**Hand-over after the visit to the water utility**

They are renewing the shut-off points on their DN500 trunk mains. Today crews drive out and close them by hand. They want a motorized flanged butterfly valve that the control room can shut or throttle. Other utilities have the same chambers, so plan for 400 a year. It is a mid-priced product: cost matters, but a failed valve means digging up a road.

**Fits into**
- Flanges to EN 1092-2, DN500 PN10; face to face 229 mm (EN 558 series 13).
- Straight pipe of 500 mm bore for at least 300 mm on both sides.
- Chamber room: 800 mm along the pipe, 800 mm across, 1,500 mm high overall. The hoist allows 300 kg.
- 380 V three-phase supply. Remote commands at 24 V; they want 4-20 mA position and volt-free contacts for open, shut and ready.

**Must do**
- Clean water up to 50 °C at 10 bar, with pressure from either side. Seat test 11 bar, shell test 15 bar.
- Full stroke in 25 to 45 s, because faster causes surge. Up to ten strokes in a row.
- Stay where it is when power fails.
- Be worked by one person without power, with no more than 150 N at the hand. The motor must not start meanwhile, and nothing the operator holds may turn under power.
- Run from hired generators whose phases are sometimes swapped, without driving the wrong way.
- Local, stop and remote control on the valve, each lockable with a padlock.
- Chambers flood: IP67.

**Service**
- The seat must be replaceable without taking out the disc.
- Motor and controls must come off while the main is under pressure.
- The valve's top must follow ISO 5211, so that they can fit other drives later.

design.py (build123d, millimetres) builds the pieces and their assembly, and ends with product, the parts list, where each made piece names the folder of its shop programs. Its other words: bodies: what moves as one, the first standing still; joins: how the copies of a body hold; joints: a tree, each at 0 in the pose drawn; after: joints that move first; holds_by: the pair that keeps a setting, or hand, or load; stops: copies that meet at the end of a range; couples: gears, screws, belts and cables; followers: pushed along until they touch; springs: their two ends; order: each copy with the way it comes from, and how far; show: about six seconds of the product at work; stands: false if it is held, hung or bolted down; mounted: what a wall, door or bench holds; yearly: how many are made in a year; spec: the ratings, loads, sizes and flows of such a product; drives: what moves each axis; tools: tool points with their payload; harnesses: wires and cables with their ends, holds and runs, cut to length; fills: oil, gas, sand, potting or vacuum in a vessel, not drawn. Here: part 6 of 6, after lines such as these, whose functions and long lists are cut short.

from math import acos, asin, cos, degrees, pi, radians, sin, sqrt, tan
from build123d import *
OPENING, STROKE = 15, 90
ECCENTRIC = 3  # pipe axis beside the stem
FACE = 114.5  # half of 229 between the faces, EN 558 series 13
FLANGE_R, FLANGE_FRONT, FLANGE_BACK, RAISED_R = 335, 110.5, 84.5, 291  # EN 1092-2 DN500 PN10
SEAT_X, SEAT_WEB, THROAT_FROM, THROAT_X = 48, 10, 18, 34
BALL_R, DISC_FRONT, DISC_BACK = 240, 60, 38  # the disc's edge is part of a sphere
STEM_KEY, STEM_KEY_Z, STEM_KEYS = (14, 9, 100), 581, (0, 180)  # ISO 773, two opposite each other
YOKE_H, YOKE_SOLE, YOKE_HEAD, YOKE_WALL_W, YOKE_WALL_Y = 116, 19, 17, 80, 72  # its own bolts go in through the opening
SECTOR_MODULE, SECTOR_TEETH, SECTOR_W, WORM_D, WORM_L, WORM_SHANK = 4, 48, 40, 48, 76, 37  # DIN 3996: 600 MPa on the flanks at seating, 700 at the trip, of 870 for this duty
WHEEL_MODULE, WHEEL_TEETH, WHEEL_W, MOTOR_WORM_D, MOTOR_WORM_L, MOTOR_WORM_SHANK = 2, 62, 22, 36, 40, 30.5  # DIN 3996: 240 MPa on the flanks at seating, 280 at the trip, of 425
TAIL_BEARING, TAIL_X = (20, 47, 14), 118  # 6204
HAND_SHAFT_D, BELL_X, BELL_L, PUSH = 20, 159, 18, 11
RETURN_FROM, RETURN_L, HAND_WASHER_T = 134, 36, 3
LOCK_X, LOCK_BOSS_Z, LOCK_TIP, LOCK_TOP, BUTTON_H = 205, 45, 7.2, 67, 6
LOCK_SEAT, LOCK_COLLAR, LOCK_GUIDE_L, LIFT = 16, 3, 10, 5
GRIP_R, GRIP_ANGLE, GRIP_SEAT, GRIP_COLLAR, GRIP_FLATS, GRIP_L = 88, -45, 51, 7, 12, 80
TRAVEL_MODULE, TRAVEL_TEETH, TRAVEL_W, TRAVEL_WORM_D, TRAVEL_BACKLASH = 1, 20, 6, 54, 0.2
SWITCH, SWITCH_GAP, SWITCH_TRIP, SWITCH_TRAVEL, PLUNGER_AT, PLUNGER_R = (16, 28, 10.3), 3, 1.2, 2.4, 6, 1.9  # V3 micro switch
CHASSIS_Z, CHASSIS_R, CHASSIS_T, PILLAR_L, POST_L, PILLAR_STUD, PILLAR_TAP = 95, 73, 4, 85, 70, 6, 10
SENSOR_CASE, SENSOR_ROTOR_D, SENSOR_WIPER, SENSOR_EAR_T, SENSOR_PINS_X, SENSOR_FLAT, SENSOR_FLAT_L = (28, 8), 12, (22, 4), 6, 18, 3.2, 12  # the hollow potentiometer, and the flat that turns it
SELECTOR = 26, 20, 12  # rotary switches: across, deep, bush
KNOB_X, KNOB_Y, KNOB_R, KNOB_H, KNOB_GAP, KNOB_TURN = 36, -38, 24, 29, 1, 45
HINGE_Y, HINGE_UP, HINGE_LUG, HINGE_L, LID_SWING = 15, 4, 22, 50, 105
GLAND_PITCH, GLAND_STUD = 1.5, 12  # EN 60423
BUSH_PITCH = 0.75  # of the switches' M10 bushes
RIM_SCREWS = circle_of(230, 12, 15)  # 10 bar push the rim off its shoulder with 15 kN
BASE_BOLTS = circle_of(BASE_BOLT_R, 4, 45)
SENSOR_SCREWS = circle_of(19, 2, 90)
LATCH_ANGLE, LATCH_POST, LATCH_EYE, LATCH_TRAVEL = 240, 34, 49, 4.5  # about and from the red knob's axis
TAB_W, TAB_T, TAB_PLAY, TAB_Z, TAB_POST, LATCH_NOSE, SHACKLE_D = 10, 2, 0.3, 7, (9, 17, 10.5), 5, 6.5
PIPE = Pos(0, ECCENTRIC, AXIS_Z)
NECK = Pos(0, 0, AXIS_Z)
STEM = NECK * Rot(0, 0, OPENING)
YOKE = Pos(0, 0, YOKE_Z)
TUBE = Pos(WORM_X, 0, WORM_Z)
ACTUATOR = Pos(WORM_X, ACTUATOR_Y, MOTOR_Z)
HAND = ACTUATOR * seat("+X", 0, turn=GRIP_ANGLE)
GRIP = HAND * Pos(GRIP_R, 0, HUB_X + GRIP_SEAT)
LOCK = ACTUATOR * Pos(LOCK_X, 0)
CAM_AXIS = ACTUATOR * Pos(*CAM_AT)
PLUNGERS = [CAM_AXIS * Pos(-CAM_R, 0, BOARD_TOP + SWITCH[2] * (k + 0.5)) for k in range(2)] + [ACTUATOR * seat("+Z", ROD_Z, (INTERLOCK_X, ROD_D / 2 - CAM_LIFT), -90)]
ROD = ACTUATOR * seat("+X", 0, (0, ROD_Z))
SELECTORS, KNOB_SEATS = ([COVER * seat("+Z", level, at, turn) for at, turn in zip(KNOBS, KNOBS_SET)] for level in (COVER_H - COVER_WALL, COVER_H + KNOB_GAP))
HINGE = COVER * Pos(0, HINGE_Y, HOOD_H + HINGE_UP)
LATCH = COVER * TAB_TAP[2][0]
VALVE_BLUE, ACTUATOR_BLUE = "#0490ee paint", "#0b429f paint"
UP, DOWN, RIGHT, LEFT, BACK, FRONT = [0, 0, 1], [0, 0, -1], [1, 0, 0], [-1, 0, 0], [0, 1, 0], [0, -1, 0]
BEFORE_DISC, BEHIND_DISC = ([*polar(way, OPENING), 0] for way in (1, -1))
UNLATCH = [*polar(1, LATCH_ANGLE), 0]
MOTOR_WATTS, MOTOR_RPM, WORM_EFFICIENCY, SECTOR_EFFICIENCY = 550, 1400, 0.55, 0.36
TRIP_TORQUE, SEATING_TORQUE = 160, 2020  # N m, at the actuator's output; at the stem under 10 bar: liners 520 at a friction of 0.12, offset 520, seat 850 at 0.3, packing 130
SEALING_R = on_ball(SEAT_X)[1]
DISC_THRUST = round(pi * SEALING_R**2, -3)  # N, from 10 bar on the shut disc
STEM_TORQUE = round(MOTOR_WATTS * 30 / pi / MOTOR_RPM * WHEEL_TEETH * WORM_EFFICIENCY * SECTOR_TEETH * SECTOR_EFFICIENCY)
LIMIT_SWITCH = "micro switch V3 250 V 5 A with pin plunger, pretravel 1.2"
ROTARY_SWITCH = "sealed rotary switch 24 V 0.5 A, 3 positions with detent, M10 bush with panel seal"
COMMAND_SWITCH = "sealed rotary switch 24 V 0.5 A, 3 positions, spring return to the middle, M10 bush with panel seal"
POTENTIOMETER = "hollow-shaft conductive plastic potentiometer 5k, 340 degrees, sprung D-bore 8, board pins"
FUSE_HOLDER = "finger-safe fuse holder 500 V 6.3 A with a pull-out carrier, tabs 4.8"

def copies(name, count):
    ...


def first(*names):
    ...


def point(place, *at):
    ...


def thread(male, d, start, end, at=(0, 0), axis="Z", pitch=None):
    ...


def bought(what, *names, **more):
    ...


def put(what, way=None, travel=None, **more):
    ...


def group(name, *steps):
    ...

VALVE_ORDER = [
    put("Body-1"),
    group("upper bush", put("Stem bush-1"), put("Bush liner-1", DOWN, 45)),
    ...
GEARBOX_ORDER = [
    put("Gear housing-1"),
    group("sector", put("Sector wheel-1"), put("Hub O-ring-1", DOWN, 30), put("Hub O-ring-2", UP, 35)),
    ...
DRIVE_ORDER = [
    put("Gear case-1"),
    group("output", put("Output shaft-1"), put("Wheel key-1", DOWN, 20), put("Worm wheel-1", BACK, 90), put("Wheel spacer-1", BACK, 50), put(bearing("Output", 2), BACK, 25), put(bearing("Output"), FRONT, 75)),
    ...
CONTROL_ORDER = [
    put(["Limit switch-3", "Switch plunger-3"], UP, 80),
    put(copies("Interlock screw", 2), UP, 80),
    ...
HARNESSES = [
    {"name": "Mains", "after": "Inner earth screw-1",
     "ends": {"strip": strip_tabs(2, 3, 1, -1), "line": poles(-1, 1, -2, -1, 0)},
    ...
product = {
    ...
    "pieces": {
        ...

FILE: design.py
        **bought("ISO7045 M3x8", "Display screw", "Socket screw", "Relay screw"),
        **bought("ISO7045 M3x6", "Nameplate screw", "Potentiometer screw"),
        **bought("ISO4032 M3", "Switch nut"),
        **bought("shoulder screw DIN 923 M4x3", "Tab screw", finish="stainless steel", material="stainless steel 304", grams=2, threads=[thread(True, 4, 0, -6)]),
        **bought("curved spring washer 5.7x9x0.15, free height 1.6", "Latch washer", finish="stainless steel", material="stainless spring steel 301", grams=0.05),
        **bought("ISO4035 M10x0.75", "Bush nut"),  # the panel nuts that come with the bushes
        **bought("nylon snap grommet 15 for a hole of 20", "Grommet", finish="black plastic", material="PA6", grams=1.5),
        **bought("NYLON M20", "Hand shaft washer"),
        **bought("wide washer 6.6x28x2", "Handwheel washer", finish="stainless steel", material="stainless steel 304", grams=9),
        **bought("hexagon spacer M4x85, male and female", "Pillar", finish="brass", material="brass", grams=30, threads=[thread(True, 4, 0, -PILLAR_STUD), thread(False, 4, PILLAR_L, PILLAR_L - PILLAR_TAP)]),
        **bought("nylon hexagon spacer M4x70, male and female", "Tie post", finish="white plastic", material="PA6", grams=3, threads=[thread(True, 4, 0, -PILLAR_STUD), thread(False, 4, POST_L, POST_L - PILLAR_TAP)]),
        **bought("ring load cell 52x40x12, 5 kN, half bridge, 5 V", "Torque sensor", finish="stainless steel", material="stainless steel", grams=70),
        **bought(LIMIT_SWITCH, "Limit switch", finish="black plastic", material="PBT-GF30", grams=7),
        **bought(LIMIT_SWITCH, "Switch plunger", finish="red plastic", material="acetal (POM)", grams=0.2),
        **bought(POTENTIOMETER, "Potentiometer", finish="blue plastic", material="PBT-GF30", grams=9, threads=[thread(False, 3, 0, -SENSOR_EAR_T, at) for at in SENSOR_SCREWS]),
        **bought(POTENTIOMETER, "Potentiometer shaft", finish="white plastic", material="acetal (POM)", grams=1),
        **bought(ROTARY_SWITCH, "Rotary switch", finish="black plastic", material="PBT-GF30", grams=18, threads=[thread(True, 10, 0, SELECTOR[2], pitch=BUSH_PITCH)]),
        **bought(ROTARY_SWITCH, "Rotary switch shaft", finish="stainless steel", material="stainless steel", grams=6),
        **bought(COMMAND_SWITCH, "Command switch", finish="black plastic", material="PBT-GF30", grams=18, threads=[thread(True, 10, 0, SELECTOR[2], pitch=BUSH_PITCH)]),
        **bought(COMMAND_SWITCH, "Command switch shaft", finish="stainless steel", material="stainless steel", grams=6),
        **bought("phase sequence and phase loss relay 3 x 380 V, contact 250 V 5 A, twin spring terminals", "Phase relay", finish="light grey plastic", material="PA6-GF30 V0", grams=50),
        **bought("angled Micro-Fit 2x3 socket 600 V 5 A with flange and leads", "Motor socket", finish="black plastic", material="PBT-GF30 V0", grams=4),
        **bought("reversing contactor pair 380 V 9 A, linked and interlocked, twin spring terminals, coils 24 V DC 2 W with suppressors", "Reversing contactor", finish="light grey plastic", material="PA6-GF30 V0", grams=390),
        **bought("control transformer EI48 380 V to 18 V 10 VA with thermal fuse 130 C", "Transformer", finish="dark grey paint", material="steel", grams=300),
        **bought("fuse 5x20 T 0.05 A 500 V", "Control fuse", finish="white plastic", material="steatite", grams=1),
        **bought(FUSE_HOLDER, "Fuse block", finish="black plastic", material="PBT-GF30", grams=5),
        **bought(FUSE_HOLDER, "Fuse carrier", finish="black plastic", material="PBT-GF30", grams=3),
        **bought("thermal protector 130 C, opens when hot, 250 V 5 A", "Thermal protector", finish="white plastic", material="PBT-GF30", grams=1),
        **bought("LCD module 82x30, 5 V 0.1 W", "Display", finish="dark green plastic", material="FR4", grams=25),
        **bought("feed-through barrier terminal strip, 7 ways at 7.62, 400 V 15 A", "Terminal strip", finish="black plastic", material="PA6-GF30 V0", grams=28),
        **bought("feed-through barrier terminal strip, 11 ways at 5.08, 250 V 10 A", "Signal strip", finish="black plastic", material="PA6-GF30 V0", grams=28),
        **bought("cable gland M32x1.5", "Large cable gland", finish=ACTUATOR_BLUE, material="brass", grams=170, threads=[thread(True, 32, 0, -GLAND_STUD, pitch=GLAND_PITCH)]),
        **bought("cable gland M20x1.5", "Small cable gland", finish=ACTUATOR_BLUE, material="brass", grams=75, threads=[thread(True, 20, 0, -GLAND_STUD, pitch=GLAND_PITCH)]),
        **bought("gland blanking insert 25", "Large gland blank", finish="#8793a3 plastic", material="rubber NBR", grams=8),
        **bought("gland blanking insert 15", "Small gland blank", finish="#8793a3 plastic", material="rubber NBR", grams=3),
    },
    "bodies": {
        "frame": ["Body-1"],
        "disc": first("Disc", "Disc rim", "Stem", "Rim O-ring", "Thrust ring", "Sector wheel", "Cap gasket", "Indicator cap", "Pointer", "Pointer screw")
        + [copy for name in ("Disc pin", "Stem key", "Thrust ring screw", "Hub O-ring", "Indicator screw") for copy in copies(name, 2)] + copies("Rim screw", len(RIM_SCREWS)),
        "output": first("Gearbox worm", "Claw key", "Claw hub", "Output shaft", "Wheel key", "Worm wheel", "Wheel spacer") + copies("Taper bearing cone", 2) + copies("Output bearing inner", 2),
        "motor": first("Motor worm", "Head bearing inner", "Head circlip", "Tail bearing inner", "Tail circlip", "Cross pin", "Motor shaft", "Motor rotor", "Front bearing inner", "Rear bearing inner"),
        "cam shaft": first("Cam shaft", "Cam shaft O-ring", "Travel wheel", "Cam shaft clip", "Cam carrier", "Potentiometer shaft") + copies("Cam", 2) + copies("Long set screw", 2) + copies("Short set screw", 2),
        "handwheel": first("Hand shaft", "Handwheel", "Shear pin", "Handwheel washer", "Handwheel screw", "Grip spindle", "Grip washer", "Grip screw"),
        "grip": ["Grip-1"],
        "lock pin": first("Lock pin", "Pin button"),
        "shut plunger": ["Switch plunger-1"],
        "open plunger": ["Switch plunger-2"],
        "interlock": first("Spring plate", "Interlock rod", "Rod screw"),
        "interlock plunger": ["Switch plunger-3"],
        "mode knob": ["Red knob-1", "Knob bush-1", "Knob screw-1", "Rotary switch shaft-1"],
        "command knob": ["Black knob-1", "Knob bush-2", "Knob screw-2", "Command switch shaft-1"],
        "latch": ["Selector latch-1"],
        "display lid": ["Display lid-1"],
    },
    "joins": [  # threadlocker holds the set screws, the pin's button and guide, and the screws on disc, stem, handwheel, end shield, latch and rod
        *[[bush, "Body-1", "press"] for bush in copies("Stem bush", 2)],
        *[[f"Bush liner-{k}", f"Stem bush-{k}", "press"] for k in (1, 2)],
        ["Disc rim-1", "Disc-1", "press"],
        *[[pin, "Disc-1", "press"] for pin in copies("Disc pin", 2)],
        *[[cone, "Gearbox worm-1", "press"] for cone in copies("Taper bearing cone", 2)],
        *[[ring, "Output shaft-1", "press"] for ring in copies("Output bearing inner", 2)],
        *[[piece, "Motor worm-1", "press"] for piece in first("Head bearing inner", "Tail bearing inner", "Cross pin")],
        *[[piece, "Motor shaft-1", "press"] for piece in first("Front bearing inner", "Rear bearing inner", "Motor rotor")],
        ["Output bearing outer-1", "Gear case-1", "press"],
        ["Output bearing outer-2", "Rear cover-1", "press"],
        ["Motor stator-1", "Motor shell-1", "press"],
        ["Shear pin-1", "Handwheel-1", "press"],
        ["Worm seal-1", "Input flange-1", "press"],
        ["Output seal-1", "Gear case-1", "press"],
        ["Motor seal-1", "Gear case-1", "press"],
        ["Red knob-1", "Knob bush-1", "overmould"],
        ["Black knob-1", "Knob bush-2", "overmould"],
        ["Grommet-1", "Chassis plate-1", "snap"],
        ["Lid pin-1", "Top cover-1", "press"],
        ["Window-1", "Top cover-1", "glue"],
        ["Thermal protector-1", "Motor stator-1", "glue"],  # varnished onto the winding head
        *[[f"{size} gland blank-{k}", f"{size} cable gland-{k}", "press"] for size, k in (("Large", 1), ("Large", 2), ("Small", 1))],
    ],
    "joints": [
        {"name": "disc", "type": "hinge", "on": "frame", "moves": "disc", "at": point(NECK), "axis": UP, "range": [-OPENING, STROKE - OPENING]},  # between the limit switches; the stop screws stand a degree beyond
        {"name": "output", "type": "hinge", "on": "frame", "moves": "output", "at": point(TUBE), "axis": BACK},
        {"name": "motor", "type": "hinge", "on": "frame", "moves": "motor", "at": point(ACTUATOR), "axis": RIGHT},
        {"name": "cam shaft", "type": "hinge", "on": "frame", "moves": "cam shaft", "at": point(CAM_AXIS), "axis": UP},
        {"name": "lock pin", "type": "slide", "on": "frame", "moves": "lock pin", "at": point(LOCK, 0, 0, LOCK_SEAT), "axis": UP, "range": [0, LIFT]},
        {"name": "handwheel", "type": "turn-slide", "on": "frame", "moves": "handwheel", "at": point(LOCK), "axis": RIGHT, "range": [-PUSH, 0], "after": {"lock pin": LIFT}, "holds_by": first("Lock pin", "Hand shaft")},
        {"name": "grip", "type": "hinge", "on": "handwheel", "moves": "grip", "at": point(GRIP, 0, 0, GRIP_L / 2), "axis": RIGHT},
        *[{"name": f"{end} limit", "type": "slide", "on": "frame", "moves": f"{end} plunger", "at": point(place), "axis": LEFT, "range": [0, SWITCH_TRAVEL]} for end, place in zip(("shut", "open"), PLUNGERS)],
        {"name": "interlock", "type": "slide", "on": "frame", "moves": "interlock", "at": point(ROD, 0, 0, TAIL_X), "axis": RIGHT, "range": [-PUSH, 0]},
        {"name": "interlock switch", "type": "slide", "on": "frame", "moves": "interlock plunger", "at": point(PLUNGERS[2]), "axis": BACK, "range": [0, SWITCH_TRAVEL]},
        {"name": "latch", "type": "slide", "on": "frame", "moves": "latch", "at": point(LATCH, 0, 0, 1.5 * TAB_T), "axis": UNLATCH, "range": [0, LATCH_TRAVEL], "holds_by": first("Latch washer", "Selector latch")},
        {"name": "mode knob", "type": "hinge", "on": "frame", "moves": "mode knob", "at": point(SELECTORS[0]), "axis": UP, "range": [0, 2 * KNOB_TURN], "after": {"latch": LATCH_TRAVEL},
         "holds_by": first("Rotary switch", "Rotary switch shaft")},
        {"name": "command knob", "type": "hinge", "on": "frame", "moves": "command knob", "at": point(SELECTORS[1]), "axis": UP, "range": [-KNOB_TURN, KNOB_TURN], "holds_by": "hand"},  # it springs back
        {"name": "display lid", "type": "hinge", "on": "frame", "moves": "display lid", "at": point(HINGE), "axis": RIGHT, "range": [0, LID_SWING], "holds_by": "hand"},  # its weight keeps it shut, and open past upright
    ],
    "stops": [
        {"joint": "lock pin", "at": 0, "between": first("Lock pin", "Hand housing")},
        {"joint": "lock pin", "at": LIFT, "between": first("Lock pin", "Pin guide")},
        {"joint": "handwheel.slide", "at": 0, "between": first("Hand shaft", "Hand shaft washer")},
        {"joint": "handwheel.slide", "at": -PUSH, "between": first("Hand shaft", "Motor worm")},
        *[{"joint": "latch", "at": end, "between": first("Selector latch", "Tab screw")} for end in (0, LATCH_TRAVEL)],
        {"joint": "display lid", "at": 0, "between": first("Display lid", "Top cover")},
        {"joint": "display lid", "at": LID_SWING, "between": first("Display lid", "Top cover")},
    ],
    "couples": [
        {"follows": "output", "drive": "disc", "ratio": SECTOR_TEETH, "between": first("Gearbox worm", "Sector wheel")},
        {"follows": "motor", "drive": "output", "ratio": WHEEL_TEETH, "between": first("Motor worm", "Worm wheel")},
        {"follows": "cam shaft", "drive": "output", "ratio": 1 / TRAVEL_TEETH, "between": first("Travel wheel", "Output shaft")},
    ],
    "followers": [
        *[{"joint": f"{end} limit", "between": [f"Switch plunger-{k}", f"Cam-{k}"], "toward": -1} for end, k in (("shut", 1), ("open", 2))],
        {"joint": "interlock", "between": first("Spring plate", "Hand shaft"), "toward": 1},
        {"joint": "interlock switch", "between": ["Switch plunger-3", "Interlock rod-1"], "toward": -1},
    ],
    "springs": [
        {"copy": "Return spring-1", "from": ["frame", point(HAND, 0, 0, RETURN_FROM)], "to": ["interlock", point(HAND, 0, 0, RETURN_FROM + RETURN_L)]},
        {"copy": "Pin spring-1", "from": ["lock pin", point(LOCK, 0, 0, LOCK_SEAT + LOCK_COLLAR)], "to": ["frame", point(LOCK, 0, 0, LOCK_BOSS_Z - LOCK_GUIDE_L)]},
    ],
    "drives": [{"joint": "disc", "by": first("Motor stator", "Motor rotor"), "rated": STEM_TORQUE, "peak": round(TRIP_TORQUE * SECTOR_TEETH * SECTOR_EFFICIENCY),
                "speed": round(MOTOR_RPM * 6 / WHEEL_TEETH / SECTOR_TEETH, 2), "brake": False}],  # both worms lock themselves
    "tools": [{"on": "Disc-1", "at": point(STEM, SEAT_X, ECCENTRIC - SEALING_R, 0), "payload_kg": 0}],  # the sealing edge, which carries pressure only
    "order": [
        *VALVE_ORDER,
        group("gearbox", *GEARBOX_ORDER),
        put("@gearbox", UP, 130),
        put(copies("Gearbox washer", 4)[::3], path=[[0, 0, -10], [80, 0, 0]]),
        put(copies("Gearbox washer", 4)[1:3], path=[[0, 0, -10], [-80, 0, 0]]),
        put(copies("Gearbox bolt", 4)[::3], path=[[0, 0, -46], [80, 0, 0]]),
        put(copies("Gearbox bolt", 4)[1:3], path=[[0, 0, -46], [-80, 0, 0]]),
        group("actuator", *DRIVE_ORDER, *CONTROL_ORDER),
        put("@actuator", BACK, 30),
        *[put(f"Actuator bolt-{k}", path=[[0, -30.5, 0], [0, 0, z]]) for k, (z, _) in enumerate(BASE_BOLTS, 1)],
    ],
    "harnesses": HARNESSES,
    "fills": [{"in": "Gear housing-1", "of": "grease", "litres": 0.9}, {"in": "Gear case-1", "of": "grease", "litres": 0.7}],
    "show": [
        {"move": {"latch": LATCH_TRAVEL}, "seconds": 0.2},
        {"move": {"mode knob": 2 * KNOB_TURN, "command knob": KNOB_TURN, "display lid": LID_SWING}, "seconds": 0.6},
        {"move": {"disc": STROKE - OPENING}, "seconds": 1.7},
        {"move": {"command knob": -KNOB_TURN}, "seconds": 0.3},
        {"move": {"disc": -OPENING}, "seconds": 1.9},
        {"move": {"mode knob": KNOB_TURN, "command knob": 0, "lock pin": LIFT}, "seconds": 0.3},
        {"move": {"handwheel.slide": -PUSH}, "seconds": 0.3},
        {"move": {"lock pin": 0, "latch": 0}, "seconds": 0.2},
        {"move": {"handwheel.turn": 720, "disc": 720 / WHEEL_TEETH / SECTOR_TEETH - OPENING}, "seconds": 1.2},
    ],
    "stands": False,  # the foot bears it on a level floor only: out of its pipe it stays slung or is laid down
    "mounted": ["Body-1"],  # between the flanges of its pipe
    "spec": {
        "size": [675, 714, 1366],
        "grams": 260000,
        "volts": 380,
        "watts": MOTOR_WATTS,
        "ip": 67,
        "mates": [
            ["Body-1", "PN10 flange 500", point(PIPE, FACE, 0, 0), RIGHT],
            ["Body-1", "PN10 flange 500", point(PIPE, -FACE, 0, 0), LEFT],
            ["Yoke-1", "F16 valve top", point(YOKE, 0, 0, YOKE_H), UP],
            ["Gear housing-1", "F16 actuator", point(YOKE, 0, 0, YOKE_H), DOWN],
            ["Stem-1", "keyed shaft 50", point(STEM, 0, 0, STEM_KEY_Z), UP],
            ["Sector wheel-1", "keyed hub 50"],
        ],
        "work": [{"drive": "disc", "by": "motor", "out": "disc", "travel": STROKE, "newtons": 1000 * SEATING_TORQUE, "rated": 1000 * STEM_TORQUE}],
        "loads": [{"in": "Body-1", "bar": 10}, {"joint": "disc", "newton_metres": SEATING_TORQUE}, {"on": "Disc-1", "newtons": DISC_THRUST, "way": BEHIND_DISC, "at": point(STEM, DISC_FRONT - 2, ECCENTRIC, 0)}],
        "flows": [{"of": "water", "bar": 10, "in": point(PIPE, -FLANGE_FRONT, 150, 0), "out": point(PIPE, FLANGE_FRONT - 2, 150, 0), "open": {"disc": STROKE - OPENING}, "shut": {"disc": -OPENING}, "bore": 150}],
    },
}
